Hand-over after the visit to the customer group: schools, teaching labs and small workshops that buy from our catalogue.

They want a wheeled cart with a robot arm and gripper on top. It drives to a bench, picks a part, lays it in a tray on its own top and takes it to the next bench. Staff are teachers and technicians, not robot specialists. We expect to build 100 a year.

What it must do:
- Lift 2.7 kg in the gripper, and grip parts up to 75 mm wide.
- Carry 200 N in the tray, which takes racks of 260 × 380 mm.
- Set parts down 350 mm in from the edge of a 900 mm high bench, within 0.5 mm of the taught spot. Shelves over benches mean that the arm must be able to move its elbow aside while the tool stays still.
- Move straight sideways up to a bench, because the aisles leave no room to turn.
- Drive at 0.9 m/s, on floors where one wheel may stand 5 mm high.
- Run 4 hours on its own 24 V class supply, at an average of 350 W.

Limits:
- At most 950 mm long, 650 mm wide and 150 kg, with the top no higher than 900 mm.
- Indoors, up to 30 °C, wiped down with a damp cloth.

Safety: it works among people, so it must detect them to ISO 3691-4 and stop short of them. If power fails, arm and part stay where they are. Staff can then free the arm or push the cart by hand.

Must fit:
- Customers' own tools, on an ISO 9409-1-50-4-M6 flange.
- Existing bench plates, so that the arm can be moved there: M5 threads at 60° on a 110 mm circle.

Battery and electronics must be changeable on site without taking the arm off.

Our shop is a general machine builder's: sheet metal, machining, welding, printing and assembly. Outside suppliers cover castings, mouldings, extrusions, forgings, stampings, coatings and circuit boards.

The designer's answer:

**What the brief asks of the structure**

I take the cart at 125 kg, plus 20 kg in the tray and 2.7 kg in the gripper: 148 kg. Braking at 2 m/s² needs 148 × 2 = 296 N at the floor. The arm's worst case is full stretch, with the part 0.89 m from the shoulder: 2.7 × 9.81 × 0.89 = 24 N m. The arm's own weight brings that to an estimated 68 N m.

**Moving sideways, on an uneven floor**

Two driven wheels with castors cannot move sideways. Four steered wheels can, but need eight motors. I choose four mecanum wheels of 100 mm diameter, each with nine rollers at 45°. They need only their four drive motors.

Such wheels steer by all four pushing at once, and on a rigid frame a 5 mm high spot would lift one. The rear axle therefore rocks ±1° on a pin, over two rubber pads. Over the 425 mm track that gives 425 × tan 1° = 7.4 mm.

**Getting the motors out of the way**

A 60 mm motor on the wheel's axis would hang 20 mm above the floor, below the bottom plate at 32 mm. Two motors 180 mm long would not fit end to end in the 300 mm between their brackets either. They lie side by side, about 100 mm higher, and drive through toothed belts.

Each wheel has 6 N m rated. Four give 4 × 6 / 0.05 = 480 N, against the 296 N needed. At 200 rpm the cart does 1.05 m/s.

**Where the arm stands**

With the arm in the middle of an 850 mm cart, the front edge would be 425 mm away and take most of its reach. I put it 260 mm forward of the middle, which leaves 165 mm to the front edge and room for a 300 × 436 mm tray behind.

From shoulder to wrist axis the links reach 637 mm, and the wrist adds 76 mm with the tool pointing down. That is about 700 mm over a 900 mm bench. The tray's far corner is 634 mm from the arm's axis.

A stretched arm does not tip the standing cart. Even on the triangle of front wheels and rear pivot, the weight rights it with 125 × 9.81 × 0.10 = 123 N m, against 68. Braking adds about 296 × 0.5 = 148 N m, if the laden cart's weight sits 0.5 m up. Sideways, that alone uses up what the triangle gives, so the controller lets the cart drive only with its arm folded in. Beyond that the rear pads must bring all four wheels to bear, which gives 148 × 9.81 × 0.21 = 305 N m; a laden stop sideways is to be tested.

**Seven joints from three cartridges**

Six axes fix the tool's pose, and a seventh lets the elbow swing while the tool stays still. Planetary gears with 0.1° of backlash would already lose 1.2 mm at 0.7 m, so I use strain wave gears of 100:1 with frameless motors. A second encoder reads each joint's output directly.

| Joints | Rated / peak | Asked for at full stretch (estimate) |
|---|---|---|
| 1, 2 | 63 / 107 N m | 68 at joint 2 |
| 3 to 5 | 37 / 70 N m | 40 at joint 3, 34 at joint 4 |
| 6, 7 | 14 / 36 N m | 9 at joint 6 |

The rating is motor torque × 100 × 0.75, rounded down; for the shoulder that is 0.85 × 75 = 63.75 N m. A crossed roller bearing at each output takes the tilting load. Each motor has a spring-applied brake; at the shoulder it holds 1.2 × 100 = 120 N m.

Each joint is built and run in on the bench as a cartridge, then held in its links by radial screws, most of them under a silicone band.

**Links, frame and skin at 100 a year**

The links are curved, hollow and closed, with 3.5 mm walls. Milling cannot reach inside them, and die casting would need a steel tool for each of eight shapes. They are sand cast in A356 round one core, with collars, flanges and hand holes machined.

The chassis is 16 lengths of 30 × 30 × 2 steel tube, welded and bolted to an 8 mm aluminium bottom plate. A frame lets the walls come off, which a folded load-bearing body would not. The cabinet above has four posts and two rails of 40 mm aluminium profile. A 15 mm plate spreads the arm's moment onto the rails, 340 mm apart.

Bottom plate, cabinet floor and deck are aluminium, 22 kg together. In steel as thick they would weigh 65 kg and take the cart to 168 kg. Walls are 1.5 mm steel, laser cut and rolled at the corners, which needs no press tool.

**Holding a part when the power goes**

A motor with a lead screw pulls a nut that swings both fingers, and parallel links keep their faces square. The screw locks itself, so the part stays held.

The nut's rated 180 N gives about 36 N at each finger in the weakest position. Two faces then need a friction of 26.5 / 72 = 0.37 to carry 2.7 kg. Silicone pads should give that on clean parts, but with little left for sudden moves. Peak force doubles the grip, and needs only 26.5 / 144 = 0.18. The controller therefore closes with it on every part taught as heavier than 1.3 kg, and the screw then keeps it.

**Stopping for people**

Two lidars at opposite corners look all round. Their fields reach 600 mm at full speed, where the cart needs 1.05 × 0.1 + 1.05² / 4 = 0.38 m to stop. A field or a safety edge cuts wheel torque and closes the brakes at once; either stop button ramps the drives down. Half a second after any stop, two contactors in series drop the supply to wheels and arm.

A keyed switch at the rear frees either wheels or arm by hand. It is fed from a small supply with its own cells.

**Power and wiring**

The battery is 25.6 V, 60 Ah, low between the axles. Leads between chassis and cabinet rise inside the neck. In the arm, a supply pair and a bus lead pass through the hollow joints from board to board. Beyond each joint the wires lie slack, mostly in a turn, which takes the twist and lets the next cartridge be plugged in before it is pushed home.

**Assembly and service**

The chassis is welded first, then takes axles, battery, drivers and walls. The cabinet follows, then the arm from its foot outward, and last the gripper, built on the bench.

Two doors on the left reach battery, drivers, converters, computer and control box; a rear hatch reaches fuses and contactors. Four screws at the rear free the lower shell, which slides off forward and opens all four drives.

**Check against the brief**

- Size: met. 850 mm long, 596 mm wide over the stop buttons, top at 810 mm, against 950, 650 and 900.
- Mass: 125 kg by estimate, to be weighed.
- Speed and sideways travel: met by calculation, 1.05 m/s against 0.9; the laden stop sideways is to be tested.
- 5 mm under one wheel: 7.4 mm of travel; the pads' stiffness is to be tested.
- Four hours: 25.6 × 60 / 350 = 4.4 h nominal. That leaves little for ageing; to be tested. At 80% capacity, the usual end of life, it is 3.5 h, a miss: a battery of at least 4 × 350 / (25.6 × 0.8) = 68.4 Ah must be found.
- 2.7 kg: missed as a continuous load at full stretch, where joints 2 and 3 run slightly over rated torque, though well under peak. The controller keeps full loads within both ratings. A part 350 mm in is 270 + 28 + 25 + 350 = 673 mm from the arm's axis, counting half the cart, the stop button and the gap. Its share then falls from 24 to 18 N m, which leaves 62 at joint 2 against 63: too close for an estimate, so both joints are to be measured there. Grip on slippery parts is to be tested.
- Part width: met, 86 mm against 75. Tray: met for the racks of 260 × 380 mm, with 300 × 436 mm, since they bridge the two rails under its floor. Each rail then bears 100 N between posts 520 mm apart: at most 13 N m, under 5 N/mm². A heavy loose part in the middle would bow the 1.5 mm sheet, so the floor needs a rib there, sized for 200 N.
- Placing 350 mm in: met for reach, about 380 mm with the stop button on that side 25 mm off the bench.
- 0.5 mm placing: missed as it stands once the cart has moved. A 5 mm spot under a front wheel can shift the tool by 900 × 5 / 425 = 11 mm, and nothing on the cart finds the bench that closely. It needs a camera at the wrist and marks on the benches; with them, placing is to be tested.
- Elbow free to move: met, but it does not fold flat. It bends about 138° one way and 98° the other.
- Holding without power, and hand release: met, though the key must be held over all the while.
- Tool flange: met for tools whose centring boss is at most 6 mm long. The flange's live spring contacts would press on a boss longer than 3 mm, or on bare metal in its middle, so a kit for such tools comes in the box. With the arm switched off, its 2 mm disc takes the contacts' place in the 8 mm deep recess, which leaves 8 - 2 = 6 mm. The disc joins their wires to those of the wrist's socket, which is fed through them, and a short lead then feeds the gripper from that socket.
- Bench plate: met for the bolts. The arm's lead leaves under the foot, so the foot alone fits only a plate with a hole of at least 28 mm in the middle. For other plates a turned aluminium spacer ring comes in the box, 126 mm across and 100 mm high, 70 for the plug and 30 for the lead's bend, with a slot in its lower edge for the lead. Six screws in deep bores hold it to the plate, and the threads for the foot lie between them, 30° round. Five of the foot's six screws are used; its plugs stand over the sixth. The arm's control box and supplies stay in the cart, so a second set for the bench, with a stop button, is missing.
- Battery and electronics: met for battery, drivers, converters, computer and control box, though the drivers come out only after the battery, and the control box only once the converters in front of it are off their rail. Missed for the joints' boards, which come out only with their joints. Would the customers accept a spare joint instead, though fitting it parts the arm there, and at joint 1 takes it off its foot? Access to the braking resistor at the front is to be tested.
- 30 °C and wiping: to be tested.
- ISO 3691-4: missed as it stands. Lidars this small seldom carry a safety certificate, and they look out 360 to 390 mm above the floor, over anyone lying there. The safety edges cover the ends and only the first and last 55 mm of each side. The fields also shrink with the cart's speed, so they do not keep people clear of the arm while it works at a bench. Certified scanners low enough to find someone lying down must replace them, the edges must cover both sides and stand out as far as the stop buttons, and a field must stop the arm before anyone is in its reach; their sizes must be settled for each place of use. The model that follows lacks these scanners, edges and the arm's field, and also the tool kit, the spacer ring, the bench set, the wrist camera, the tray's rib and the larger battery, which are still to be drawn; all of them and the customers' answer on spare joints hold up its release.

Two more trade-offs: the joints have no hard stops, so the controller limits travel, and each side has a stop button, since a bench can hide one. The second widens the cart from 573 to 596 mm. The lack of hard stops is not settled: an arm freed by hand can be pushed past its limits, so hard stops, or brakes that shut there, must be worked out before release.

design.py (build123d, millimetres) builds the pieces and their assembly, and ends with product, the parts list, where each made piece names the folder of its shop programs. Part 1 of 5:

FILE: design.py
"""Mobile manipulator: a mecanum platform with a cabinet, a seven-axis arm and a two-finger gripper."""

import math
from collections import defaultdict, namedtuple
from dataclasses import dataclass
from functools import cache

from build123d import *


# ---------------------------------------------------------------- sizes of the body
LENGTH, WIDTH, CORNER, SHEET = 840, 540, 30, 1.5
PLATE_Z, PLATE_T, RIM, RIM_X, RIM_ROUND = 32, 8, 5, 365, 3
LOWER_TOP, COVER_T, CABINET_Z, FLOOR_T = 360, 2, 415, 6
BAND_Z, BAND_H, BAND_PROUD, BAND_T = 600, 10, 1, 2.5
BACKING_H, BACKING_T, TAPE_T, SHELL_GAP = 30, 2, 1.5, 0.8
DECK_Z, DECK_T, DECK_REBATE, SLIP = 810, 8, 2, 0.5
TRAY_X, TRAY_L, TRAY_W, TRAY_FLANGE = -185, 300, 436, 18
POST_X, POST_Y, POST_D, NECK_CORNER = 300, 173, 30, 17
LIDAR_X, LIDAR_Y, LIDAR_D, LIDAR_H, LIDAR_BASE = 365, 215, 40, 30, 50
CAMERA_Z, CAMERA_W, CAMERA_H, CAMERA_DEPTH, CAMERA_BODY = 305, 82, 18, 25, 25
STOP_X, STOP_Z, STOP_HOLE = -333, 287, 22.3  # IEC 60947-5-1 panel hole
HATCH_W, HATCH_H, LOWER_HATCH_Z, UPPER_HATCH_Z = 320, 120, 255, 510  # in the rear
DOOR_W, LOWER_DOOR_H, UPPER_DOOR_H, LOWER_DOOR_Z, UPPER_DOOR_Z = 420, 250, 130, 195, 507  # in the left side
STRIP_W, STRIP_T, SCREW_END, SCREW_EDGE = 32, 4, 20, 8
SWITCH_Y, CHARGE_Y, RELEASE_Y, PANEL_HOLE, FAN_Y, FAN, FAN_PITCH = -100, 100, 137, 24, 60, 80, 71.5
TAB_X, TAB_LEG, TAB_HOLE, BRACKET_T, END_TAB_Y = 240, 22, 13, 2, 205
SHELL_SEAM, SHELL_SCREW_Y, SHELL_SCREW_ZS, SHELL_BRACKET = CORNER - LENGTH / 2, 222, (130, 290), (35, 20, 3)  # the seam lies where the rear corners begin
BUMPER_HOLE, BUMPER_NOTCH = 4, (12, 16)  # for the bumpers' leads
WINDOW_GAP, TRAY_RELIEF = 0.6, 2 * SHEET
EDGE_BREAK = 0.3  # on cut edges that a hand meets
PLATE_TOP, FRAME_TOP, FLOOR_TOP, DECK_UNDER = PLATE_Z + PLATE_T, LOWER_TOP - COVER_T, CABINET_Z + FLOOR_T, DECK_Z - DECK_T
INSIDE_X, INSIDE_Y = LENGTH / 2 - SHEET, WIDTH / 2 - SHEET

# ---------------------------------------------------------------- sizes of chassis and cabinet frame
TUBE, TUBE_WALL, TUBE_CORNER, ACCESS, RIVET_D, RIVET_L = 30, 2, 3, 15, 6, 10.5
UPRIGHT_X, RAIL_END, TOP_CROSS_X, OUTRIGGER_Y, OUTRIGGER_END = 200, 390, 373, 80, 345
SILL_SCREW, COVER_SCREW_X, LIDAR_SCREW, LIDAR_PITCH, CAMERA_SCREW_Y = 130, 240, 12, 36, 20
BATTERY, STRAP_FOOT, STRAP_W, STRAP_PLAY, FOAM, FOAM_SQUEEZED = (260, 300, 170), 26, 40, 1, (200, 36, 6), 4
CARRIER_T, LIDAR_PLATE_T, DRIVER_PLATE, DRIVER_PLATE_Z, DRIVER_SCREW_Z = 4, 3, (430, 200), 222, 80
DRIVER, DRIVER_PITCH, DRIVER_Z, FUSE_PANEL, FUSE_PANEL_Z, FUSE_SCREW_Z = (130, 70, 28), 80, 235, (376, 110), 262, 40
DIN_L, LONG_DIN_L, DIN_Y = 320, 460, 200
PROFILE, FRAME_POST_X, FRAME_Y, FRAME_END, SLOT_DEPTH, SLOT_LIP = 40, 260, 170, 385, 12, 4
BACKING_PLATE, BACKING_SCREW_X, BEARER_X, BEARER_W, HARNESS_D = (180, 380, 15), 65, -370, 24, 60
CONTROL_BOX, COMPUTER, ROUTER, IMU, RESISTOR, EAR = (160, 240, 75), (150, 200, 60), (80, 110, 26), (40, 40, 16), (140, 40, 20), 14
CONTROL_AT, COMPUTER_AT, ROUTER_AT, IMU_AT, RESISTOR_AT = (140, 0), (-140, 0), (-330, 0), (0, -110), (340, 0)
SILL_TOP, RAIL_UNDER, FRAME_RAIL_TOP = PLATE_TOP + TUBE, FRAME_TOP - TUBE, DECK_UNDER - BACKING_PLATE[2]

# ---------------------------------------------------------------- sizes of wheels and their drives
WHEEL_X, WHEEL_Y, WHEEL_R, ROLLERS, ROLLER_R, ROLLER_END_R, ROLLER_SPAN = 320, 212.5, 50, 9, 10, 7.1, 47
HUB_D, HUB_W, HUB_PILOT, HUB_PCD, LUG_W, STAR_T, STAR_BEND = 56, 48, 30, 46, 8.4, 2.5, 5
LUG_RELIEF = 2  # the radius in which the slot beside each lug ends
ROLLER_BORE, ROLLER_FLANGE, ROLLER_PLAY = 6, (10, 0.5), 0.2
ROLLER_THREAD, ROLLER_SHOULDER, ROLLER_HEAD = (3, 6), (4, 6), (7, 2)  # diameters and lengths of the rollers' shoulder screws
AXLE_Z, AXLE_END, AXLE_PAD, BRACKET_PLATE, ROCK = 90, 150, 5, 6, 1
BLOCK, BLOCK_SCREW, BLOCK_LIP, WHEEL_BEARING, KEYSEAT, KEYWAY = (56, 37, 48), (21, 11), 28, (15, 32, 9), 3, 2.3  # bearing 6002
SHAFT_D, KEY, KEY_L, PULLEY_L, PULLEY_TEETH, BELT_PITCH, BELT_L, BELT_W = 15, 5, 70, 24, 20, 5, 325, 15  # DIN 6885 key, GT3 5M belt
MOTOR_PULLEY_L, PULLEY_FLANGE, BELT_PLAY = 27, 1, 1  # against its inner flange the belt runs 2 clear of the motor's screws
MOTOR_X, MOTOR_SQUARE, MOTOR_PILOT, MOTOR_PCD, MOTOR_L, MOTOR_SHAFT = 50, 60, 50, 70, 180, 14
PIVOT_D, BUSH_D, BOSS_D, BOSS_L, BUSH_FLANGE, CHEEK_T, CHEEK_W, CHEEK_SCREW = 12, 16, 22, 40, 2, 12, 56, 18
BUSH_BORE = 12.04  # the axle's bushes as sold, 12 E6, which pressing closes to H7
WHEEL_WELL, SHAFT_WAY = (108, 97, 250), 20  # length, inner and outer edge; the slot in the bracket
GUARD, GUARD_SCREW_X = (132, 170), 60
GUARD_OPENING = [(33, 99), (33, 162), (13, 162), (13, 179), (50, 179), (50, 242), (32, 242), (26, 249)]  # half of it, round block, pulley and wheel
WHEEL_WASHER, LOCK_WASHER, SHAFT_COLLAR = (6.6, 22, 2), (6.5, 10.8, 1.8), 18.4
PULLEY_Y, BELT_EDGE = WHEEL_Y - HUB_W / 2 - STAR_T - PULLEY_L, PULLEY_FLANGE + BELT_PLAY
BELT_SPAN = (BELT_L - PULLEY_TEETH * BELT_PITCH) / 2
MOTOR_RISE = math.sqrt(BELT_SPAN ** 2 - MOTOR_X ** 2)
PULLEY_R = PULLEY_TEETH * BELT_PITCH / math.tau - 0.57
ROLLER_AT = WHEEL_R - ROLLER_R
CHEEK_X = BOSS_L / 2 + BUSH_FLANGE + 0.1

# ---------------------------------------------------------------- sizes of the arm
ARM_X, SHOULDER_Z, ARM_SIDE, SEAM_Y = 260, 267, 10, 76
SHOULDER_BAR, UPPER_ARM, ELBOW_OFFSET, ELBOW_BAR, FOREARM, WRIST_OFFSET, FLANGE_DROP = 107, 178, 52.5, 119, 262, 76, 97
UPPER_SET, FORE_SET = 12, 54.5  # each root is bolted to its bar at this angle
J1_Z, J3_Z, J5_Z, J6_Y, HEAD_TOP, HEAD_ROUND, TOOL_FLANGE_L = 164, 95, 87, -39, 36, 14, 33
HEAD_SHOULDER = 34
FOOT_TURN, SHOULDER_LEAN, ELBOW_LEAN, FORE_ROLL, WRIST_LEAN, TOOL_TURN = -22, 19, 54.5, 1, 38.5, 9
FOOT_D, FOOT_T, FOOT_PCD, COLUMN_PCD, COLUMN_BORE = 126, 10, 110, 83.5, 75
SOCKET_BLOCK, SOCKET_SIDE, SOCKET_Z = (50, 56, 35), 13, 26  # face from the axis, width, height
WALL, LEAD_D, SEAM_PILOT, SEAM_BORE, SEAM_FLANGE, ROOT_FLANGE, SPIGOT_L = 3.5, 30, 38, 32, 7, 10, 3
COVER_LEG, COVER_GAP, COVER_SEAT, INLET = 9, 0.3, 19, (70, 30)  # the inlet's lengths below and in the foot
FOOT_DOWEL, SEAM_DOWEL, DOWEL_REACH, DOWEL_SLIDE = (5, 24), (5, 14), 6, 1  # the last is the travel in the foot's slot
DIAMOND_HEAD, DIAMOND_SHANK, DIAMOND_LAND, DIAMOND_WIDTH = (6, 7), (4, 6), 1, 5  # the tool's locating pin, DIN 6321 C
TOOL_PCD, TOOL_PILOT, TOOL_RECESS, WRIST_SOCKET_TURN, WRIST_SOCKET_FLAT = 50, 63, 31.5, -111, 35.5  # ISO 9409-1-50-4-M6
BAND_VENT, SEAM_BREAK = (2.5, 16), 1  # the hole in a band, and how far it lies from the turning edge; the chamfer at a root's seam
VENT_TURNS = {"J1": 240, "J2": 10, "J3": 90, "J4": 240, "J5": 305}
TOOL_SEAM = (5, 1, 0.5)  # the groove round the flange: from its face, width, depth
TOOL_BOLT_TURN, CONTACT_SEAT, CONTACT_T, CONTACT_PLATE, LEAD_ROOM = 57, 8, 4, 11, 28

# A row is a section of a link: its outer point (y, z), its inner point (y, z), its half width in x and its fullness
# (2 is an ellipse); where a link leaves its plane, also the x of its middle and its turn about y.
TURRET_ROWS = [(-46, 164, 46, 164, 46, 2), (-46, 178, 45, 176, 46, 2), (-47, 196, 39, 189, 46, 2), (-49, 218, 30, 201, 46, 2), (-53, 246, 23, 210, 46, 2.1),
               (-55, 278, 22, 216, 46, 2.2), (-43, 304, 24, 219.5, 46, 2.2), (-14, 313, 27, 221, 46, 2), (10, 313, 30.5, 221, 46, 2), (34, 313, 34, 221, 46, 2)]
UPPER_ROOT_ROWS = [(76, -46, 76, 46, 46, 2), (44, -46, 68, 46, 46, 2), (8, -46, 61, 46, 46, 2), (-24, -39, 56, 47, 46, 2.15), (-37, -12, 53.5, 48.5, 45, 2.15),
                   (-34, 20, 52.3, 51, 43, 2), (-32, 40, 52, 53, 42, 2), (-32, 55, 52, 55, 42, 2)]
UPPER_ARM_ROWS = [(-32, 95, 52, 95, 42, 2, 0, 0), (-33, 110, 52, 104, 42, 2, 0, 5), (-38, 131, 45, 116, 41, 2, 0, 13), (-48, 158, 29, 125, 42, 2.15, 4, 21),
                  (-57, 187, 16, 134, 43, 2.4, 17, 32), (-59, 205, 13, 137, 43, 2.45, 33, 42), (-45, 217, 16, 136, 43, 2.25, 47, 47),
                  (-18, 220, 24, 136, 42, 2, 52.5, 47), (10, 220, 31, 136, 42, 2, 52.5, 47), (36, 220, 36, 136, 42, 2, 52.5, 47)]
FORE_ROOT_ROWS = [(76, -42, 76, 42, 42, 2), (44, -42, 68, 42, 42, 2), (10, -42, 61, 42, 42, 2), (-20, -34, 56, 42.5, 42, 2.1), (-32, -8, 53.5, 43.5, 42, 2.1),
                  (-32, 14, 52.3, 44.7, 42, 2), (-32, 32, 52, 46, 42, 2), (-32, 47, 52, 47, 42, 2)]
FOREARM_ROWS = [(-42, 87, 42, 87, 42, 2), (-42, 100, 41, 100, 42, 2), (-47, 116, 30, 118, 40, 2), (-62, 138, 0, 139, 36, 2.1), (-75, 165, -30, 160, 35, 2.3),
                (-82, 195, -43, 186, 36, 2.5), (-83, 230, -46, 209, 37, 2.6), (-82, 264, -45, 219, 37.5, 2.6), (-74, 290, -43, 222.5, 37.5, 2.4),
                (-56, 299, -41, 224, 37.5, 2.05), (-39, 299.5, -39, 224.5, 37.5, 2)]
WRIST_ROWS = [(-15.5, 37.5, -15.5, -37.5, 37.5, 2), (14, 37.5, -6, -37.5, 37.5, 2), (48, 37.5, 0, -41, 37.5, 2.1), (74, 28, 2, -45, 37.5, 2.5),
              (81, -2, 2, -49, 35.5, 2.4), (68, -36, 0, -54, 31, 2.15), (46, -66, -4, -60, 28, 2), (20, -90, -10, -67, 25, 2)]


def bar_rows(r, span):
    """The rows of a U-shaped bar between two barrels of radius r."""
    half = [(76, -r, 76, r, r, 2), (90, 0.5 - r, 78.5, r + 0.3, r, 2.05), (108, 9 - r, 81, r + 1.5, r, 2.4), (116, 34 - r, 83, r + 4, r, 2.7)]
    return [*half, (117, span / 2, 84, span / 2, r, 2.8), *[(y_out, span - z_out, y_in, span - z_in, w, n) for y_out, z_out, y_in, z_in, w, n in half[::-1]]]


# ---------------------------------------------------------------- sizes of the joint cartridges
BAND_WALL, BAND_STRETCH, BAND_GAP, COLLAR_WALL, COLLAR_REACH, OUTPUT_REACH = 1.5, 0.5, 0.5, 4, 6, 4
FIT, PRESS, DRIVE_FIT, PLASTIC_PRESS, LEAD_IN = 0.04, 0.01, 0.02, 0.1, 0.5
CLOCK_PIN, CLOCK_ANGLE, CLOCK_PROUD, CLOCK_BACK, CLOCK_WAY = (3, 6), 15, 1.5, 2.5, (3.1, 2.5, 5)  # the keyway's width, depth and length
ROTOR_BEARING, ROTOR_SEAT, ROTOR_END, ROTOR_FLAT, ROTOR_BORE, SEAL = (15, 24, 5), 18, 14, 6.5, 11, (15, 21, 3)  # bearing 6802
ROTOR_COLLAR, ROTOR_GROOVE, ROTOR_NOSE = 19.5, 13.4, 2.6  # for a DIN 471 circlip
SPIRAL_T, SPIRAL_PLAY, SHAFT_SPIRAL, BORE_SPIRAL = 0.5, 0.05, (14.4, 16.8), (21.6, 24.8)  # the front bearing's two retaining rings, inside and outside
SEAL_STEP, BEARING_LIP, HUB_END, STATOR_GAP = 0.8, 20, 1.4, 2.2  # the stator stands so far behind the heads of the gear's screws
CABLE_TUBE, CABLE_BORE, TUBE_PRESS, TUBE_STEP, RING_PILOT, CORD, FRONT_PLATE_T = 10, 8, 0.03, 1.5, 26, 1.5, 2.8
WAVE_WASHER, WAVE_SQUEEZED = (19.5, 23.5, 0.7), 0.5
BRAKE_L, BRAKE_FLAT, PILLAR_PCD, PILLAR_L = 10, 22, 47, 7
LEAD_EXIT, LEAD_EXIT_ANGLE, PHASE_WINDOW = (2.5, 6, 3), -45, (3.6, 4.5, 7)  # the window's corner radius, half its straight beside the plug, and its depth
ENCODER_D, ENCODER_T, ENCODER_HUB, ENCODER_GAP = 29, 1.6, 3.2, 1.4  # the gap to the board leaves 0.5 over a sensor
ENCODER_SLIDE, ENCODER_MOUTH = 1, 1.2  # a ring slides so far either way to be set; the lip over the tube's end
SPACER_L, STEADY_T, STEADY_HUB, STEADY_ARM, STEADY_LIP, STEADY_FOOT = 5, 4.5, 28, 7, 0.6, 2
BOARD_D, BOARD_BORE, BOARD_HOLE, BOARD_T = 56, 12, 2.7, 1.6
WIRE_D, TOOL_WIRE_D, PHASE_D, BRAKE_LEAD_D, U_TURN, TOOL_U_TURN = 2.4, 1.2, 1.8, 1.6, 14, 12  # over their PTFE
# Sockets on the board: degrees round it, radius, and whether they face the motor
PLUGS = {"Supply socket": (130, 21.4, False), "Bus socket": (222, 21.2, False), "Lead terminal": (271, 20, False), "Brake socket": (280, 25.2, False), "Motor socket": (0, 25, True)}
XT30, XT30_PINS, XT30_TAIL, XH, XH_PINS, XH_TAIL = (10.2, 5.2), (2.5, -8.5), 13.5, (12.4, 6.1), -5.5, 6.5  # width and height
MR30, MR30_PITCH, TERMINAL, TERMINAL_PINS, TERMINAL_WAYS, BRAKE_PLUG = (5.4, 13.4, 16), 3.5, (5, 15, 4), 5.2, (1.2, 2.2), (3.2, 4.3, 5.7)
POWER_PIN_HOLE, WIRE_HOLE, FOREARM_PLUG, PLUG_ASIDE = 1.9, 2.2, (12, 12, 28), (-14, -16)  # the plug lies so far beside the sixth axis
TUBE_D, ROTOR_TURN = CABLE_TUBE - FIT / 2, -90  # the rotor is fitted with its flats toward the free side of the board


@dataclass(frozen=True)
class Size:
    """One size of joint. Its z runs toward the output, from the shoulder of the link that the output carries."""

    name: str
    gear: int  # catalogue size of the strain wave gear
    d: float  # barrel
    band: float  # between the two links' shoulders
    lap: float  # the output link's collar
    radial: int  # thread of the radial screws and the output screws
    ring_d: float  # crossed roller bearing
    ring_w: float
    out_pcd: float
    cup_d: float  # flexspline
    cup_l: float
    boss_d: float
    boss_pcd: float
    gear_d: float  # circular spline, and stator
    gear_w: float
    gear_pcd: float
    motor_l: float
    rotor_d: float
    boss_screw: int  # thread, and how many screws hold flexspline, circular spline and output flange
    boss_count: int
    gear_count: int
    out_count: int
    rim: float  # the housing's, round the output bearing
    brake_d: float
    tie: int  # length of the motor housing's screws

    collar = property(lambda s: s.d - 2 * BAND_WALL)
    seat = property(lambda s: s.collar - 2 * COLLAR_WALL)
    sleeve = property(lambda s: s.collar - 2 * (BAND_STRETCH + BAND_GAP))
    out_seat = property(lambda s: s.sleeve - 2 * COLLAR_WALL)
    case_d = property(lambda s: s.seat - 0.6)
    motor_d = property(lambda s: s.gear_d + 10.4)
    ring_pcd = property(lambda s: s.ring_d - 8)
    cover_pcd = property(lambda s: s.gear_d + 5.5)
    seam_pcd = property(lambda s: s.out_pcd + 6)
    hand_hole = property(lambda s: s.seam_pcd + 12)
    dish = property(lambda s: -(s.lap + s.radial + 1) / 2)
    lip = property(lambda s: -s.lap - 1.5)
    ring_back = property(lambda s: s.lip - 0.5 - s.ring_w)
    collar_end = property(lambda s: s.ring_back - 2)
    screw_z = property(lambda s: (s.collar_end - s.band) / 2)
    cord_z = property(lambda s: -s.band - 2)
    gear_front = property(lambda s: s.ring_back + 2 - s.cup_l)
    gear_back = property(lambda s: s.gear_front - s.gear_w)
    split = property(lambda s: s.gear_back - FRONT_PLATE_T / 2)
    front_bearing = property(lambda s: s.gear_back - SEAL[2] - SEAL_STEP)
    motor_front = property(lambda s: s.gear_back - FRONT_PLATE_T - 3 - STATOR_GAP)
    case_back = property(lambda s: s.motor_front - s.motor_l - 2)
    rear_bearing = property(lambda s: s.case_back + 2 + WAVE_SQUEEZED)
    cover_back = property(lambda s: s.case_back - 4)
    brake_back = property(lambda s: s.cover_back - BRAKE_L)
    board_back = property(lambda s: s.brake_back - PILLAR_L - BOARD_T)
    motor_poles = property(lambda s: s.board_back + BOARD_T + ENCODER_GAP)
    steady_back = property(lambda s: s.board_back - SPACER_L - STEADY_T)


LARGE = Size("Large", 20, 92, 42, 12, 4, 80, 12, 50, 51, 21.5, 32, 24, 70, 7.5, 62, 20, 42, 5, 8, 12, 10, 2, 54, 40)
MEDIUM = Size("Medium", 17, 84, 40, 12, 4, 72, 12, 44, 44, 20, 27, 20, 60, 6.5, 54, 18, 35, 5, 6, 12, 6, 2, 46, 40)
SMALL = Size("Small", 14, 75, 33, 9.5, 3, 64, 10, 40, 36, 17.5, 23, 17, 50, 6, 44, 16, 29, 3, 8, 6, 6, 9, 39, 35)
SIZES = (LARGE, MEDIUM, SMALL)

# ---------------------------------------------------------------- sizes of the gripper: across, along the tool
GRIP_OUTLINE, GRIP_FRAME_T, GRIP_PLATE_T, GRIP_FRAME_L, GRIP_BASE = [(37.5, 0), (45.5, 48), (49, 78), (48, 98)], 38, 4.5, 82, 6
GRIP_SCREWS, GRIP_CHAMFER = [(35.5, 22), (41, 54), (42, 70)], 2
OUTER_PIVOT, INNER_PIVOT, LINK, KNUCKLE_ELBOW, LINK_T, LINK_GAP = (35, 59), (20, 74), (35.5, 42), (45, 17), 12, 12.4
PIN_D, PIN_BUSH, FINGER_W, FINGER_ROOT, FINGER_END, BLADE_T = 4, 5.5, 22, 122.5, 152, 6
PIN_BUSH_BORE = 4.05  # reamed in the link, to run on an m6 dowel
OPENING, TIP, TIP_END, RUBBER_T, TIP_SCREWS = 86, (32, 38, 4.5), 162, 1.5, (131, 143)
NUT, NUT_PIN, NUT_Z, LEVER_L, GRIP_MOTOR, GRIP_MOTOR_PCD = (38, 10, 20), 15, 62.5, 28, (36, 28), 20
GRIP_WINDOW, GRIP_SLOT, GRIP_SOCKET_Z = (31, 24.5), (5.5, 43), 28  # half widths; inner edge and foot of the slots
KEY_HOLE, INNER_PIN_L = (6.5, 20), 28  # the inner pivots' pins end short of the key's way
LEVER_ANGLE = math.degrees(math.atan2(NUT_Z - OUTER_PIVOT[1], NUT_PIN - OUTER_PIVOT[0]))
GRIP_SWING = math.atan2(*LINK) - math.asin((LINK[0] - OPENING / 2) / math.hypot(*LINK))
NUT_TRAVEL = NUT_Z - OUTER_PIVOT[1] + (OUTER_PIVOT[0] - NUT_PIN) * math.tan(math.radians(LEVER_ANGLE - 180) + GRIP_SWING)

# ---------------------------------------------------------------- standard sizes
PITCH = {2: 0.4, 2.5: 0.45, 3: 0.5, 4: 0.7, 5: 0.8, 6: 1, 8: 1.25, 12: 1, 16: 1}
CLEAR = {2: 2.4, 2.5: 2.9, 3: 3.4, 4: 4.5, 5: 5.5, 6: 6.6, 8: 9}
CAP_HEAD = {2: 3.8, 2.5: 4.5, 3: 5.5, 4: 7, 5: 8.5, 6: 10, 8: 13}
SUNK = 0.3  # countersunk heads lie this far under the face
UP, DOWN = (Align.CENTER, Align.CENTER, Align.MIN), (Align.CENTER, Align.CENTER, Align.MAX)
FLIP, TO_X, TO_Y = Rot(180, 0, 0), Rot(0, 90, 0), Rot(-90, 0, 0)  # z turned down, to +x and to +y
SIGNS = (1, -1)

# ---------------------------------------------------------------- frames of the links, and of the joints in each link
BASE = Pos(ARM_X, 0, DECK_Z)
FOOT = BASE * Rot(0, 0, FOOT_TURN)
SHOULDER = BASE * Pos(0, 0, SHOULDER_Z) * Rot(0, -SHOULDER_LEAN, 0)
UPPER = SHOULDER * Pos(0, 0, SHOULDER_BAR) * Rot(0, -UPPER_SET, 0)
ELBOW = UPPER * Pos(ELBOW_OFFSET, 0, UPPER_ARM) * Rot(0, -ELBOW_LEAN, 0)
ROOT = ELBOW * Pos(0, 0, ELBOW_BAR) * Rot(0, -FORE_SET, 0)
FORE = ROOT * Pos(0, ARM_SIDE, 0) * Rot(0, 0, FORE_ROLL)
WRIST = FORE * Pos(0, 0, FOREARM) * Rot(0, 90 - WRIST_LEAN, 0)
HEAD = Pos(0, 0, -WRIST_OFFSET) * Rot(0, -90, 0)
TOOL = WRIST * HEAD * Pos(0, 0, FLANGE_DROP) * Rot(0, 0, TOOL_TURN)
J1 = Pos(0, 0, J1_Z)
BAR_MOUTH = Pos(0, SEAM_Y, 0) * TO_Y
J2_CASE = Pos(0, 0, SHOULDER_Z) * BAR_MOUTH
J3 = Pos(0, ARM_SIDE, J3_Z)
J4_CASE = Pos(ELBOW_OFFSET, 0, UPPER_ARM) * BAR_MOUTH * Rot(0, 0, 90)
J5_CASE, J5_OUT = Pos(0, ARM_SIDE, J5_Z), Pos(0, 0, J5_Z)
J6_OUT = Pos(0, J6_Y, FOREARM) * Rot(90, 0, 0)
J6_CASE = Pos(0, J6_Y, 0) * Rot(90, 0, 0) * Rot(0, 0, 210)
J7_RISE = TOOL_FLANGE_L + SMALL.lip
J7_CASE, J7_OUT = HEAD * Pos(0, 0, FLANGE_DROP - J7_RISE), Pos(0, 0, -J7_RISE) * Rot(0, 0, TOOL_BOLT_TURN - 15)


# ================================================================ features
Drilled = namedtuple("Drilled", "place d depth blind thread thread_depth sink counterbore reamed")


def done(piece):
    """The finished piece, with the list of its holes and its lathe or bending outline."""
    piece.part.holes, piece.part.outline = getattr(piece, "holes", []), getattr(piece, "outline", None)
    return piece.part


def chamfered(points):
    """A closed outline in which a third number breaks that corner."""
    result = []
    for k, (a, b, *size) in enumerate(points):
        ends = [Vector(*points[(k + way) % len(points)][:2]) - Vector(a, b) for way in (-1, 1)]
        result += [(a + e.X / e.length * size[0], b + e.Y / e.length * size[0]) for e in ends] if size else [(a, b)]
    return result


def half_section(points):
    return Face(Wire.make_polygon([(r, 0, z) for r, z in chamfered(points)]))


def turned(piece, points):
    """The body of revolution through points (radius, z) or (radius, z, chamfer)."""
    piece.outline = chamfered(points)
    revolve(half_section(points), Axis.Z)


def spun(points, place=Location()):
    return Solid.revolve(half_section(points), 360, Axis.Z).moved(place)


def ring(inner, outer, z0, z1, place=Location()):
    return spun([(inner / 2, z0), (outer / 2, z0), (outer / 2, z1), (inner / 2, z1)], place)


def cut_holes(piece, places, d, depth, blind=False, thread=0, thread_depth=0, sink=0, counterbore=None, reamed=False):
    """Holes from each place along its -z; a blind one ends in the drill's point."""
    mouth = max(d, thread) / 2
    if sink:
        wall = [(0, 0.2), (sink / 2 + 0.2, 0.2), (mouth, mouth - sink / 2)]
    elif counterbore:
        wall = [(0, 0), (counterbore[0] / 2, 0), (counterbore[0] / 2, -counterbore[1]), (mouth, -counterbore[1])]
    else:
        wall = [(0, 0), (mouth, 0)]
    if thread and blind:
        wall += [(mouth, -thread_depth), (d / 2, -thread_depth)]
    tool = spun([*wall, (d / 2 if blind else mouth, -depth), (0, -depth - 0.3 * d * blind)])
    add([tool.moved(place) for place in places], mode=Mode.SUBTRACT)
    piece.holes = getattr(piece, "holes", []) + [Drilled(place, d, depth, blind, thread, thread_depth, sink, counterbore, reamed) for place in places]


def clear(piece, places, screw, depth, sunk=False, counterbore=0):
    """Clearance holes for that screw: plain, countersunk for ISO 10642, or counterbored so deep."""
    cut_holes(piece, places, CLEAR[screw], depth, sink=sunk * (2.24 * screw + 2 * SUNK), counterbore=counterbore and (CAP_HEAD[screw] + (0.5 if screw < 4 else 1), counterbore))


def tap(piece, places, screw, depth, blind=False):
    cut_holes(piece, places, round(screw - PITCH[screw], 2 if screw < 3 else 1), depth + 1.6 * PITCH[screw] * blind, blind, screw, depth)


def ream(piece, places, d, depth):
    cut_holes(piece, places, d, depth, reamed=True)


def bolt_circle(pcd, count, z=0, start=0, turn=Location()):
    return [Rot(0, 0, start + 360 * k / count) * Pos(pcd / 2, 0, z) * turn for k in range(count)]


def radial(d, z):
    return bolt_circle(d, 6, z, 60, TO_X)


def pair(x, y, z=0, turn=Location()):
    return [Pos(s * x, s * y, z) * turn for s in SIGNS]


def four(x, y, z=0, turn=Location()):
    return [Pos(a * x, b * y, z) * turn for a in SIGNS for b in SIGNS]


def on(frame, places):
    return [frame * place for place in places]


def loop(length, width, corner, wall):
    """The outline of a wall that runs all round a rounded rectangle."""
    with BuildSketch() as sketch:
        RectangleRounded(length, width, corner)
        RectangleRounded(length - 2 * wall, width - 2 * wall, corner - wall, mode=Mode.SUBTRACT)
    return sketch.sketch


def strip(points, thickness, plane=Plane.XZ):
    """The edge of a bent strip whose middle runs through points; bends have an inside radius of one thickness."""
    with BuildSketch(plane) as sketch:
        with BuildLine():
            FilletPolyline(*points, radius=1.5 * thickness)
        trace(line_width=thickness)
    return sketch.sketch


def folded(piece, points, thickness, width):
    piece.outline = (points, thickness, width)
    extrude(strip(points, thickness), width / 2, dir=(0, 1, 0), both=True)


# ---------------------------------------------------------------- lofted skins
def guides(rows):
    """For each row its four extreme points (+x, outer, -x, inner), a bulge for each quarter between them, and its fullness."""
    result = []
    for y_out, z_out, y_in, z_in, half, full, x, turn in ((*row, 0, 0)[:8] for row in rows):
        mid = Vector(x, (y_out + y_in) / 2, (z_out + z_in) / 2)
        wide, out = (v.rotate(Axis.Y, turn) for v in (Vector(half, 0, 0), Vector(0, y_out - y_in, z_out - z_in) / 2))
        result.append([*(mid + wide), *(mid + out), *(mid - wide), *(mid - out), *[0] * 12, full])
    return result


def slopes(rows):
    """How each number changes at each row, on curves that pass through the rows and never overshoot them."""
    rates = [[v - u for u, v in zip(a, b)] for a, b in zip(rows, rows[1:])]
    return [rates[0], *([2 * p * q / (p + q) if p * q > 1e-9 else 0 for p, q in zip(a, b)] for a, b in zip(rates, rates[1:])), rates[-1]]


def corners(row, start=0):
    return [Vector(*row[start + k:start + k + 3]) for k in (0, 3, 6, 9)]


def inset(rows, wall):
    """The guides of the room inside a wall of that thickness; its two ends stay in their planes."""
    result = []
    for k, (row, slope) in enumerate(zip(rows, slopes(rows))):
        points, rates, end = corners(row), corners(slope), k in (0, len(rows) - 1)
        moves, bulges = [], []
        for i in range(4):
            across = points[i - 2] - points[i]
            normal = (across if end else rates[i].cross(points[i - 3] - points[i - 1])).normalized()
            moves.append(normal * math.copysign(wall, normal.dot(across)))
        for i in range(4):
            normal = (0.5 * (rates[i] + rates[i - 3]) + 0.1 * (rates[i] + rates[i - 3] - rates[i - 1] - rates[i - 2])).cross(points[i - 3] - points[i]).normalized()
            reached = normal.dot(moves[i] + moves[i - 3]) / math.sqrt(2)
            bulges.append(normal * math.copysign(0 if end else max(wall - abs(reached), 0) / 0.75, reached))
        result.append([v for vector in (*map(Vector.add, points, moves), *bulges) for v in vector] + [row[-1]])
    return result


def skin(rows, wall=0):
    """The smooth solid lofted through rows, or with wall the room inside it."""
    rows, net = inset(guides(rows), wall) if wall else guides(rows), []
    for row, slope in zip(rows, slopes(rows)):
        for way in (-1, 0, 1):
            line = [v + way * s / 3 for v, s in zip(row, slope)]
            points, bulges, pull = corners(line), corners(line, 12), (2 ** (-1 / row[-1]) - 0.5) / 0.75
            handles = [(points[i - 3] - points[i - 1]) * pull for i in range(4)]
            net.append([[points[i], points[i] + handles[i] + bulges[i], points[i - 3] - handles[i - 3] + bulges[i], points[i - 3]] for i in range(4)])
    faces = [Face.make_bezier_surface([line[i] for line in net[k:k + 4]]) for k in range(1, len(net) - 2, 3) for i in range(4)]
    ends = [Face(Wire([Edge.make_bezier(*quarter) for quarter in line])) for line in (net[1], net[-2])]
    return Solid(Shell(faces + ends))


# ================================================================ chassis
SILL_SCREWS = four(UPRIGHT_X, SILL_SCREW) + pair(0, POST_Y)
AXLE_BOLTS = on(Pos(WHEEL_X, 0), pair(0, OUTRIGGER_Y))
OUTRIGGER_SCREW_X = 250
OUTRIGGER_SCREWS = on(Pos(-OUTRIGGER_SCREW_X, 0), pair(0, OUTRIGGER_Y))
CHEEK_SCREWS = on(Pos(-WHEEL_X, 0), four(CHEEK_X + CHEEK_T / 2, CHEEK_SCREW))
STRAP_SCREWS = four(BATTERY[0] / 2 + STRAP_FOOT - 9, STRAP_W / 4)
TAB_SCREWS, REAR_TAB_SCREWS = four(TAB_X, INSIDE_Y - TAB_HOLE), on(Pos(TAB_HOLE - INSIDE_X, 0), pair(0, END_TAB_Y))
INNER_OUTLINE = (2 * (INSIDE_X - SLIP), 2 * (INSIDE_Y - SLIP), CORNER - SHEET - SLIP)
WELL_Y = (WHEEL_WELL[1] + WHEEL_WELL[2]) / 2
WELLS, GUARD_SCREWS = [Pos(end * WHEEL_X, 0) * Rot(0, 0, turn) for end in SIGNS for turn in (0, 180)], on(Pos(0, WELL_Y), pair(GUARD_SCREW_X, 0))


@cache
def make_bottom_plate():
    """It lies inside the shell; the bumpers' leads rise through the notches in its ends."""
    with BuildPart() as plate:
        with BuildSketch():
            RectangleRounded(*INNER_OUTLINE)
            with Locations(pair(INSIDE_X, 0)):
                RectangleRounded(2 * BUMPER_NOTCH[1], BUMPER_NOTCH[0], 4, mode=Mode.SUBTRACT)
            with Locations(four(WHEEL_X, WELL_Y)):
                RectangleRounded(WHEEL_WELL[0], WHEEL_WELL[2] - WHEEL_WELL[1], 6, mode=Mode.SUBTRACT)
        extrude(amount=PLATE_T)
        top = Pos(0, 0, PLATE_T)
        tap(plate, on(top, SILL_SCREWS + AXLE_BOLTS + OUTRIGGER_SCREWS), 8, PLATE_T)
        tap(plate, on(top, STRAP_SCREWS), 5, PLATE_T)
        tap(plate, on(top, REAR_TAB_SCREWS), 3, PLATE_T)
        tap(plate, [top * well * place for well in WELLS for place in GUARD_SCREWS], 4, PLATE_T)
        clear(plate, [place * FLIP for place in CHEEK_SCREWS], 6, PLATE_T, sunk=True)
    return done(plate)


@cache
def make_wheel_guard():
    """Keeps fingers and dirt out of a wheel well, and off the belt; y = 0 is the middle of the vehicle."""
    with BuildPart() as guard:
        with BuildSketch() as outline:
            with Locations((0, WELL_Y)):
                Rectangle(*GUARD)
            Polygon(*GUARD_OPENING, *[(-a, b) for a, b in GUARD_OPENING[::-1]], align=None, mode=Mode.SUBTRACT)
            fillet(outline.vertices(), 2)
        extrude(amount=-SHEET)
        clear(guard, GUARD_SCREWS, 4, SHEET)
    return done(guard)


def square_tube(length):
    """A length of square steel tube along x, about the origin."""
    extrude(Plane.YZ * loop(TUBE, TUBE, TUBE_CORNER, TUBE_WALL), length / 2, dir=(1, 0, 0), both=True)


def bolt_way(tube, xs, turn=Location()):
    """An M8 screw bears on the lower wall, and is reached through the upper one."""
    cut_holes(tube, [turn * Pos(x, 0, TUBE / 2) for x in xs], ACCESS, TUBE_WALL)
    clear(tube, [turn * Pos(x, 0, -TUBE / 2) * FLIP for x in xs], 8, TUBE_WALL)


def nut_seats(tube, places):
    """Holes for rivet nuts whose small heads lie flush."""
    cut_holes(tube, places, RIVET_D, TUBE_WALL, sink=RIVET_D + 1)


@cache
def make_cross_sill():
    with BuildPart() as tube:
        square_tube(2 * POST_Y + TUBE)
        bolt_way(tube, (SILL_SCREW, -SILL_SCREW))
    return done(tube)


@cache
def make_side_sill():
    with BuildPart() as tube:
        square_tube(2 * UPRIGHT_X - TUBE)
        bolt_way(tube, (0,))
    return done(tube)


OUTRIGGER_X = (UPRIGHT_X + TUBE / 2 + OUTRIGGER_END) / 2


@cache
def make_outrigger():
    with BuildPart() as tube:
        square_tube(2 * (OUTRIGGER_END - OUTRIGGER_X))
        bolt_way(tube, (OUTRIGGER_SCREW_X - OUTRIGGER_X,))
        clear(tube, [Pos(WHEEL_X - OUTRIGGER_X, 0, 0) * turn * Pos(0, 0, TUBE / 2) for turn in (Location(), FLIP)], 8, TUBE_WALL)
    return done(tube)


UPRIGHT_Z = (SILL_TOP + RAIL_UNDER) / 2
DRIVER_NUTS = on(Pos(DRIVER_PLATE_Z - UPRIGHT_Z, 0, TUBE / 2), pair(DRIVER_SCREW_Z, 0))
FUSE_NUTS = on(Pos(FUSE_PANEL_Z - UPRIGHT_Z, TUBE / 2), pair(FUSE_SCREW_Z, 0, turn=TO_Y))
RAIL_NUTS = pair(COVER_SCREW_X, 0, TUBE / 2) + on(Pos(LIDAR_X, 0, -TUBE / 2), pair(LIDAR_SCREW, 0, turn=FLIP))
CAMERA_NUTS = pair(CAMERA_SCREW_Y, 0, TUBE / 2)


@cache
def make_upright():
    with BuildPart() as tube:
        square_tube(RAIL_UNDER - SILL_TOP)
        nut_seats(tube, DRIVER_NUTS + FUSE_NUTS)
    return done(tube)


@cache
def make_top_rail():
    with BuildPart() as tube:
        square_tube(2 * RAIL_END)
        bolt_way(tube, (POST_X, -POST_X), FLIP)
        nut_seats(tube, RAIL_NUTS)
    return done(tube)


@cache
def make_top_cross():
    with BuildPart() as tube:
        square_tube(2 * POST_Y - TUBE)
        nut_seats(tube, CAMERA_NUTS)
    return done(tube)


@cache
def make_neck_post():
    height = CABINET_Z - FRAME_TOP
    with BuildPart() as post:
        turned(post, [(0, 0), (POST_D / 2, 0, LEAD_IN), (POST_D / 2, height, LEAD_IN), (0, height)])
        tap(post, [FLIP, Pos(0, 0, height)], 8, 16, blind=True)
    return done(post)


# ---------------------------------------------------------------- axles
@cache
def make_front_axle():
    with BuildPart() as tube:
        square_tube(2 * AXLE_END)
        bolt_way(tube, (OUTRIGGER_Y, -OUTRIGGER_Y))
    return done(tube)


@cache
def make_rear_axle():
    with BuildPart() as tube:
        square_tube(2 * AXLE_END)
        cut_holes(tube, [Pos(0, TUBE / 2, 0) * TO_Y], BOSS_D, TUBE)
    return done(tube)


@cache
def make_axle_boss():
    with BuildPart() as boss:
        turned(boss, [(BUSH_D / 2, -BOSS_L / 2, LEAD_IN), (BOSS_D / 2 - 0.1, -BOSS_L / 2, LEAD_IN), (BOSS_D / 2 - 0.1, BOSS_L / 2, LEAD_IN), (BUSH_D / 2, BOSS_L / 2, LEAD_IN)])
    return done(boss)


@cache
def make_pivot_cheek():
    """The pivot's hole is its origin."""
    drop = AXLE_Z - PLATE_TOP
    with BuildPart() as cheek:
        with BuildSketch() as outline:
            Polygon((-CHEEK_W / 2, -drop), (CHEEK_W / 2, -drop), (16, 15), (-16, 15), align=None)
            fillet(outline.vertices().group_by(Axis.Y)[-1], 12)
        extrude(amount=CHEEK_T)
        ream(cheek, [Pos(0, 0, CHEEK_T)], PIVOT_D, CHEEK_T)
        tap(cheek, on(Pos(0, -drop, CHEEK_T / 2), pair(CHEEK_SCREW, 0, turn=Rot(90, 0, 0))), 6, 14, blind=True)
    return done(cheek)


CLIP_AT = CHEEK_X + CHEEK_T + 0.1


@cache
def make_pivot_pin():
    """Grooves for DIN 471 circlips."""
    r, groove = (PIVOT_D - FIT) / 2, 5.75
    half = [(r, CLIP_AT), (groove, CLIP_AT), (groove, CLIP_AT + 1.1), (r, CLIP_AT + 1.1), (r, CLIP_AT + 4, 1), (0, CLIP_AT + 4)]
    with BuildPart() as pin:
        turned(pin, [*[(a, -b, *c) for a, b, *c in half[::-1]], *half])
    return done(pin)


@cache
def make_axle_pad():
    with BuildPart() as pad:
        with BuildSketch():
            RectangleRounded(24, 20, 3)
        extrude(amount=AXLE_PAD)
    return done(pad)


@cache
def make_axle_shim():
    """MIG welded all round under the front axle, it leads the pull of its screw into the tube's side walls."""
    with BuildPart() as shim:
        with BuildSketch():
            RectangleRounded(TUBE, TUBE, 3)
        extrude(amount=AXLE_PAD)
        clear(shim, [Pos(0, 0, AXLE_PAD)], 8, AXLE_PAD)
    return done(shim)


# ---------------------------------------------------------------- wheel drives: x forward, y up, z inboard of the wheel's centre
MOTOR_AT = Pos(MOTOR_X, MOTOR_RISE)
MOTOR_SCREWS = bolt_circle(MOTOR_PCD, 4, start=45)
BELT_ANGLE = math.degrees(math.atan2(MOTOR_RISE, MOTOR_X))


@cache
def make_drive_bracket():
    """The motor slides in slots to tension the belt. Block, shaft and wheel drop out through the open slot, and the belt with them."""
    wide, low, edge = BLOCK[0] / 2 + 2, -BLOCK[1] / 2, MOTOR_SQUARE / 2 + 7
    with BuildPart() as bracket:
        with BuildSketch() as outline:
            Polygon((-wide, low), (wide, low), (wide, 25), (MOTOR_X + edge, MOTOR_RISE - edge), (MOTOR_X + edge, MOTOR_RISE + edge),
                    (MOTOR_X - edge, MOTOR_RISE + edge), (-wide, 65), align=None)
            fillet(outline.vertices(), 5)
            Circle((BLOCK_LIP - 1) / 2, mode=Mode.SUBTRACT)
            Rectangle(SHAFT_WAY, BLOCK[1], align=(Align.CENTER, Align.MAX), mode=Mode.SUBTRACT)
            with Locations(MOTOR_AT):
                SlotCenterToCenter(3, MOTOR_PILOT + 0.4, rotation=BELT_ANGLE, mode=Mode.SUBTRACT)
            with Locations([Pos((MOTOR_AT * place).position) for place in MOTOR_SCREWS]):
                SlotCenterToCenter(3, CLEAR[5], rotation=BELT_ANGLE, mode=Mode.SUBTRACT)
        extrude(amount=BRACKET_PLATE)
        clear(bracket, four(*BLOCK_SCREW, BRACKET_PLATE), 6, BRACKET_PLATE)
    return done(bracket)


BEARING_DEPTH = BLOCK[2] - 2


@cache
def make_bearing_block():
    """Both 6002 bearings lie in one bore; the bracket clamps them and their spacer against its lip."""
    seat = WHEEL_BEARING[1] / 2
    with BuildPart() as block:
        with BuildSketch():
            RectangleRounded(*BLOCK[:2], 3)
        extrude(amount=-BLOCK[2])
        revolve(half_section([(0, 0), (seat + LEAD_IN, 0), (seat, -LEAD_IN), (seat, -BEARING_DEPTH), (BLOCK_LIP / 2, -BEARING_DEPTH), (BLOCK_LIP / 2, -BLOCK[2]), (0, -BLOCK[2])]), Axis.Z, mode=Mode.SUBTRACT)
        tap(block, four(*BLOCK_SCREW), 6, 12, blind=True)
    return done(block)

def spacer_sleeve(bore, outside):
    """It stands between like rings of a wheel's two bearings."""
    length = BEARING_DEPTH - 2 * WHEEL_BEARING[2]
    with BuildPart() as spacer:
        turned(spacer, [(bore / 2, 0, 0.3), (outside / 2, 0, 0.3), (outside / 2, length, 0.3), (bore / 2, length, 0.3)])
    return done(spacer)


@cache
def make_bearing_spacer():
    return spacer_sleeve(BLOCK_LIP, WHEEL_BEARING[1] - 0.2)


@cache
def make_shaft_spacer():
    """The second bearing is pressed up to it, so that no force passes through the balls."""
    return spacer_sleeve(SHAFT_D + 0.2, SHAFT_COLLAR)


SHAFT_END, KEY_AT = WHEEL_Y + HUB_W / 2 + STAR_T - 0.5 - AXLE_END, PULLEY_Y - AXLE_END + 3 + KEY_L / 2


@cache
def make_wheel_shaft():
    """z = 0 is the outer bearing's shoulder, and the journal is k5. One DIN 6885 key drives pulley and hub, so the end screw carries no torque; the groove takes a DIN 471 circlip."""
    r, slide, collar, clip = (SHAFT_D + PRESS) / 2, (SHAFT_D - FIT / 2) / 2, PULLEY_Y - AXLE_END, -BEARING_DEPTH
    with BuildPart() as shaft:
        turned(shaft, [(0, clip - 4), (r, clip - 4, 1), (r, clip - 1.1), (7.15, clip - 1.1), (7.15, clip), (r, clip), (r, 0), (SHAFT_COLLAR / 2, 0), (SHAFT_COLLAR / 2, collar),
                       (slide, collar), (slide, SHAFT_END, LEAD_IN), (0, SHAFT_END)])
        with BuildSketch(Plane.YZ.offset(SHAFT_D / 2 - KEYSEAT)):
            with Locations((0, KEY_AT)):
                SlotOverall(KEY_L, KEY - DRIVE_FIT, rotation=90)
        extrude(amount=KEY, mode=Mode.SUBTRACT)
        tap(shaft, [Pos(0, 0, SHAFT_END)], 6, 12, blind=True)
    return done(shaft)


def keyway(bore, length):
    """DIN 6885 keyway toward +x."""
    Box(bore / 2 + KEYWAY, KEY, length, align=(Align.MIN, Align.CENTER, Align.CENTER), mode=Mode.SUBTRACT)


@cache
def make_wheel_hub():
    half = [(HUB_D / 2, HUB_W / 2, LEAD_IN), (HUB_PILOT / 2 - 0.1, HUB_W / 2), (HUB_PILOT / 2 - 0.1, HUB_W / 2 + STAR_T, 0.3), (SHAFT_D / 2, HUB_W / 2 + STAR_T, LEAD_IN)]
    with BuildPart() as hub:
        turned(hub, [*[(a, -b, *c) for a, b, *c in half[::-1]], *half])
        keyway(SHAFT_D, 2 * HUB_W)
        clear(hub, bolt_circle(HUB_PCD, 3, HUB_W / 2), 4, HUB_W)
    return done(hub)


LUG_CORNER = ROLLER_SPAN / 2 * math.sqrt(2) - HUB_W / 2
LUG_START, LUG_REACH = LUG_CORNER - STAR_BEND * math.tan(math.pi / 8), HUB_W / 2 * math.sqrt(2) - ROLLER_SPAN / 2
LOBE = [(ROLLER_AT - 3, -7), (ROLLER_AT + LUG_W / 2, 0), (ROLLER_AT + LUG_W / 2, LUG_START), (ROLLER_AT - LUG_W / 2 - 2 * LUG_RELIEF, LUG_START)]


def wheel_plate(hand):
    """A star whose nine lugs are bent square to the rollers; hand is the way they point round the wheel."""
    star = [Vector(v, u * hand).rotate(Axis.Z, hand * 360 * k / ROLLERS) for k in range(ROLLERS) for v, u in LOBE]
    lug_plane = Plane((ROLLER_AT, hand * LUG_CORNER, 0), x_dir=(0, hand, -1), z_dir=(0, hand, 1))
    with BuildPart() as lug:
        with BuildSketch(lug_plane):
            with Locations((LUG_CORNER - LUG_START, 0)):
                Rectangle(LUG_REACH - LUG_CORNER + LUG_START, LUG_W, align=(Align.MIN, Align.CENTER))
            with Locations((LUG_REACH, 0)):
                Circle(LUG_W / 2)
        extrude(amount=STAR_T)
        with BuildSketch(Plane((ROLLER_AT, hand * LUG_START, STAR_T / 2), x_dir=(1, 0, 0), z_dir=(0, hand, 0))):
            Rectangle(LUG_W, STAR_T)
        revolve(axis=Axis((0, hand * LUG_START, -STAR_BEND), (-hand, 0, 0)), revolution_arc=45)
    with BuildPart() as plate:
        with BuildSketch():
            Polygon(*star[::hand], align=None)
            Circle(HUB_PILOT / 2, mode=Mode.SUBTRACT)
            with PolarLocations(0, ROLLERS), Locations((ROLLER_AT - LUG_W / 2 - LUG_RELIEF, hand * LUG_START)):
                Circle(LUG_RELIEF, mode=Mode.SUBTRACT)
        extrude(amount=STAR_T)
        with PolarLocations(0, ROLLERS):
            add(lug.part)
        clear(plate, bolt_circle(HUB_PCD, 3, STAR_T), 4, STAR_T)
        ream(plate, bolt_circle(0, ROLLERS, turn=lug_plane.location * Pos(LUG_REACH, 0, STAR_T)), ROLLER_SHOULDER[0], STAR_T)
    return done(plate)


@cache
def make_right_wheel_plate():
    return wheel_plate(1)


@cache
def make_left_wheel_plate():
    return wheel_plate(-1)


@cache
def make_roller_axle():
    """A spacer between two lugs, so that the roller keeps its end play. Each screw's shoulder fits both lug and axle, and carries the load in shear."""
    r, half, (thread, length) = (ROLLER_BORE - FIT) / 2, ROLLER_SPAN / 2, ROLLER_THREAD
    seat = ROLLER_SHOULDER[1] - STAR_T + 0.7
    with BuildPart() as axle:
        turned(axle, [(0, -half), (r, -half, 0.2), (r, half, 0.2), (0, half)])
        cut_holes(axle, [Pos(0, 0, half), Pos(0, 0, -half) * FLIP], thread - PITCH[thread], seat + length + 1, True, thread, seat + length + 0.2, counterbore=(ROLLER_SHOULDER[0], seat))
    return done(axle)


# ---------------------------------------------------------------- carriers of the electrics
@cache
def make_battery_tray():
    half = BATTERY[1] / 2 + 2 + SHEET / 2
    with BuildPart() as tray:
        folded(tray, [(-half, 25), (-half, SHEET / 2), (half, SHEET / 2), (half, 25)], SHEET, BATTERY[0] + 2 * STRAP_FOOT + 10)
        clear(tray, on(Rot(0, 0, 90) * Pos(0, 0, SHEET), STRAP_SCREWS), 5, SHEET)
    return done(tray)


@cache
def make_battery_strap():
    half, foot, top = (BATTERY[0] + BRACKET_T) / 2 + STRAP_PLAY, BRACKET_T / 2, BATTERY[2] + FOAM_SQUEEZED + BRACKET_T / 2
    with BuildPart() as strap:
        folded(strap, [(-half - STRAP_FOOT, foot), (-half, foot), (-half, top), (half, top), (half, foot), (half + STRAP_FOOT, foot)], BRACKET_T, STRAP_W)
        clear(strap, on(Pos(0, 0, BRACKET_T), STRAP_SCREWS), 5, BRACKET_T)
    return done(strap)


@cache
def make_battery_pad():
    """The strap squeezes it by a third."""
    with BuildPart() as pad:
        with BuildSketch():
            RectangleRounded(*FOAM[:2], 3)
        extrude(amount=-FOAM[2])
    return done(pad)


def ear_holes(size, z=0):
    """The screws of a boxed unit: in ears at the two ends of its x."""
    return pair(size[0] / 2 + EAR / 2, 0, z)


DRIVER_PLACES = [Pos((k - 1.5) * DRIVER_PITCH, DRIVER_Z - DRIVER_PLATE_Z, CARRIER_T) * Rot(0, 0, 90) for k in range(4)]
DRIVER_PLATE_SCREWS, FUSE_PANEL_SCREWS = four(UPRIGHT_X, DRIVER_SCREW_Z, turn=FLIP), four(POST_Y, FUSE_SCREW_Z, CARRIER_T)


def din_screws(length, z=0):
    return pair(length / 2 - 10, 0, z)


@cache
def make_driver_plate():
    """Carries the four wheel drivers, which face the left door, and spreads their heat."""
    with BuildPart() as plate:
        with BuildSketch():
            RectangleRounded(*DRIVER_PLATE, 6)
        extrude(amount=CARRIER_T)
        clear(plate, DRIVER_PLATE_SCREWS, 4, CARRIER_T)
        tap(plate, [place * hole for place in DRIVER_PLACES for hole in ear_holes(DRIVER)], 4, CARRIER_T)
    return done(plate)


@cache
def make_fuse_panel():
    """Carries the DIN rail with fuses, relay and contactors, which face the rear hatch."""
    with BuildPart() as panel:
        with BuildSketch():
            RectangleRounded(*FUSE_PANEL, 6)
        extrude(amount=CARRIER_T)
        clear(panel, FUSE_PANEL_SCREWS, 4, CARRIER_T)
        tap(panel, din_screws(DIN_L, CARRIER_T), 4, CARRIER_T)
    return done(panel)


LIDAR_SCREWS, LIDAR_RAIL_SCREWS = pair(LIDAR_PITCH / 2, LIDAR_PITCH / 2), on(Pos(0, LIDAR_Y - POST_Y), pair(LIDAR_SCREW, 0))


@cache
def make_lidar_bracket():
    """The lidar's axis is its origin."""
    with BuildPart() as bracket:
        with BuildSketch():
            with Locations((0, (LIDAR_Y - POST_Y + TUBE / 2 - LIDAR_BASE / 2) / 2)):
                RectangleRounded(LIDAR_BASE, LIDAR_Y - POST_Y + TUBE / 2 + LIDAR_BASE / 2, 4)
        extrude(amount=-LIDAR_PLATE_T)
        clear(bracket, LIDAR_SCREWS, 3, LIDAR_PLATE_T)
        clear(bracket, LIDAR_RAIL_SCREWS, 4, LIDAR_PLATE_T)
    return done(bracket)


CAMERA_X, CAMERA_UNDER, CROSS_BACK = INSIDE_X - SLIP - CAMERA_DEPTH / 2, CAMERA_Z - CAMERA_BODY / 2, TOP_CROSS_X - TUBE / 2
CAMERA_RAIL_SCREWS = on(Pos(CROSS_BACK - BRACKET_T, 0, FRAME_TOP - TUBE / 2), pair(0, CAMERA_SCREW_Y, turn=Rot(0, -90, 0)))
CAMERA_SCREWS = on(Pos(CAMERA_X, 0, CAMERA_UNDER - BRACKET_T), pair(0, 22.5, turn=FLIP))


@cache
def make_camera_bracket():
    back, shelf = CROSS_BACK - BRACKET_T / 2, CAMERA_UNDER - BRACKET_T / 2
    with BuildPart() as bracket:
        folded(bracket, [(back, FRAME_TOP - 4), (back, shelf), (INSIDE_X - 3, shelf)], BRACKET_T, 60)
        clear(bracket, CAMERA_RAIL_SCREWS, 4, BRACKET_T)
        clear(bracket, CAMERA_SCREWS, 3, BRACKET_T)
    return done(bracket)


# ================================================================ shells
# An opening lies on the outer face of a wall: its x across, y up, z out
Opening = namedtuple("Opening", "place width height")
LOWER_HATCH, UPPER_HATCH = (Opening(Plane((-LENGTH / 2, 0, z), (0, -1, 0), (-1, 0, 0)).location, HATCH_W, HATCH_H) for z in (LOWER_HATCH_Z, UPPER_HATCH_Z))
LOWER_DOOR, UPPER_DOOR = (Opening(Plane((0, WIDTH / 2, z), (-1, 0, 0), (0, 1, 0)).location, DOOR_W, height) for z, height in ((LOWER_DOOR_Z, LOWER_DOOR_H), (UPPER_DOOR_Z, UPPER_DOOR_H)))


def cut_openings(*openings):
    for opening in openings:
        with BuildSketch(Plane(opening.place)) as outline:
            RectangleRounded(opening.width, opening.height, 6)
        extrude(outline.sketch, -SHEET, mode=Mode.SUBTRACT)


def panel_screws(opening):
    return four(opening.width / 2 - SCREW_END, opening.height / 2 - SCREW_EDGE)


BUMPER_Z = PLATE_Z + PLATE_T / 2
SHELL_SCREWS = [Pos(-LENGTH / 2, side * SHELL_SCREW_Y, z) * Rot(0, -90, 0) for z in SHELL_SCREW_ZS for side in SIGNS]


def lower_wall(piece, end):
    """The wall round the chassis in front of the seam (1) or behind it (-1), with the hole for its bumper's lead."""
    extrude(Pos(0, 0, PLATE_Z) * loop(LENGTH, WIDTH, CORNER, SHEET), LOWER_TOP - PLATE_Z)
    split(bisect_by=Plane.YZ.offset(SHELL_SEAM + SLIP * (end > 0)), keep=Keep.TOP if end > 0 else Keep.BOTTOM)
    cut_holes(piece, [Pos(end * LENGTH / 2, 0, BUMPER_Z) * Rot(0, end * 90, 0)], BUMPER_HOLE, SHEET)


def break_edges(piece):
    """Breaks a sheet's cut edges on both its faces; those of round holes lie under what is fitted there."""
    cuts = [face for face in piece.faces() if face.area < SHEET * face.outer_wire().length]
    chamfer([edge for face in cuts for edge in face.edges() if edge.length > 2 * SHEET and not edge.is_closed], EDGE_BREAK)


@cache
def make_lower_shell():
    """Front and sides. With four screws out at the rear it slides off forward, and lays all four drives open."""
    with BuildPart() as shell:
        lower_wall(shell, 1)
        with BuildSketch(Plane.YZ.offset(LENGTH / 2)):
            with Locations((0, CAMERA_Z)):
                SlotOverall(CAMERA_W + 2 * WINDOW_GAP, CAMERA_H + 2 * WINDOW_GAP)
        extrude(amount=-SHEET, mode=Mode.SUBTRACT)
        with BuildSketch(Plane.XZ.offset(WIDTH / 2)):
            with Locations((STOP_X, STOP_Z)):
                Circle(STOP_HOLE / 2)
        extrude(amount=-WIDTH, mode=Mode.SUBTRACT)  # through both sides
        cut_openings(LOWER_DOOR)
        break_edges(shell)
    return done(shell)


@cache
def make_rear_shell():
    """It stays on the chassis, with the hatch and its switches."""
    with BuildPart() as shell:
        lower_wall(shell, -1)
        cut_openings(LOWER_HATCH)
        clear(shell, SHELL_SCREWS, 4, SHEET)
        break_edges(shell)
    return done(shell)


@cache
def make_shell_bracket():
    """Spot welded inside the lower shell, it reaches across the corner to the rear shell. Its x is the vehicle's, and its z runs outward."""
    lap, width, t = SHELL_BRACKET
    side, rear, chord = INSIDE_Y - t / 2, t / 2 - INSIDE_X, CORNER
    with BuildPart() as bracket:
        folded(bracket, [(SHELL_SEAM + lap, side), (rear + chord, side), (rear, side - chord), (rear, SHELL_SCREW_Y - width / 2)], t, width)
        tap(bracket, [Pos(-INSIDE_X, 0, SHELL_SCREW_Y) * Rot(0, -90, 0)], 4, t)
    return done(bracket)
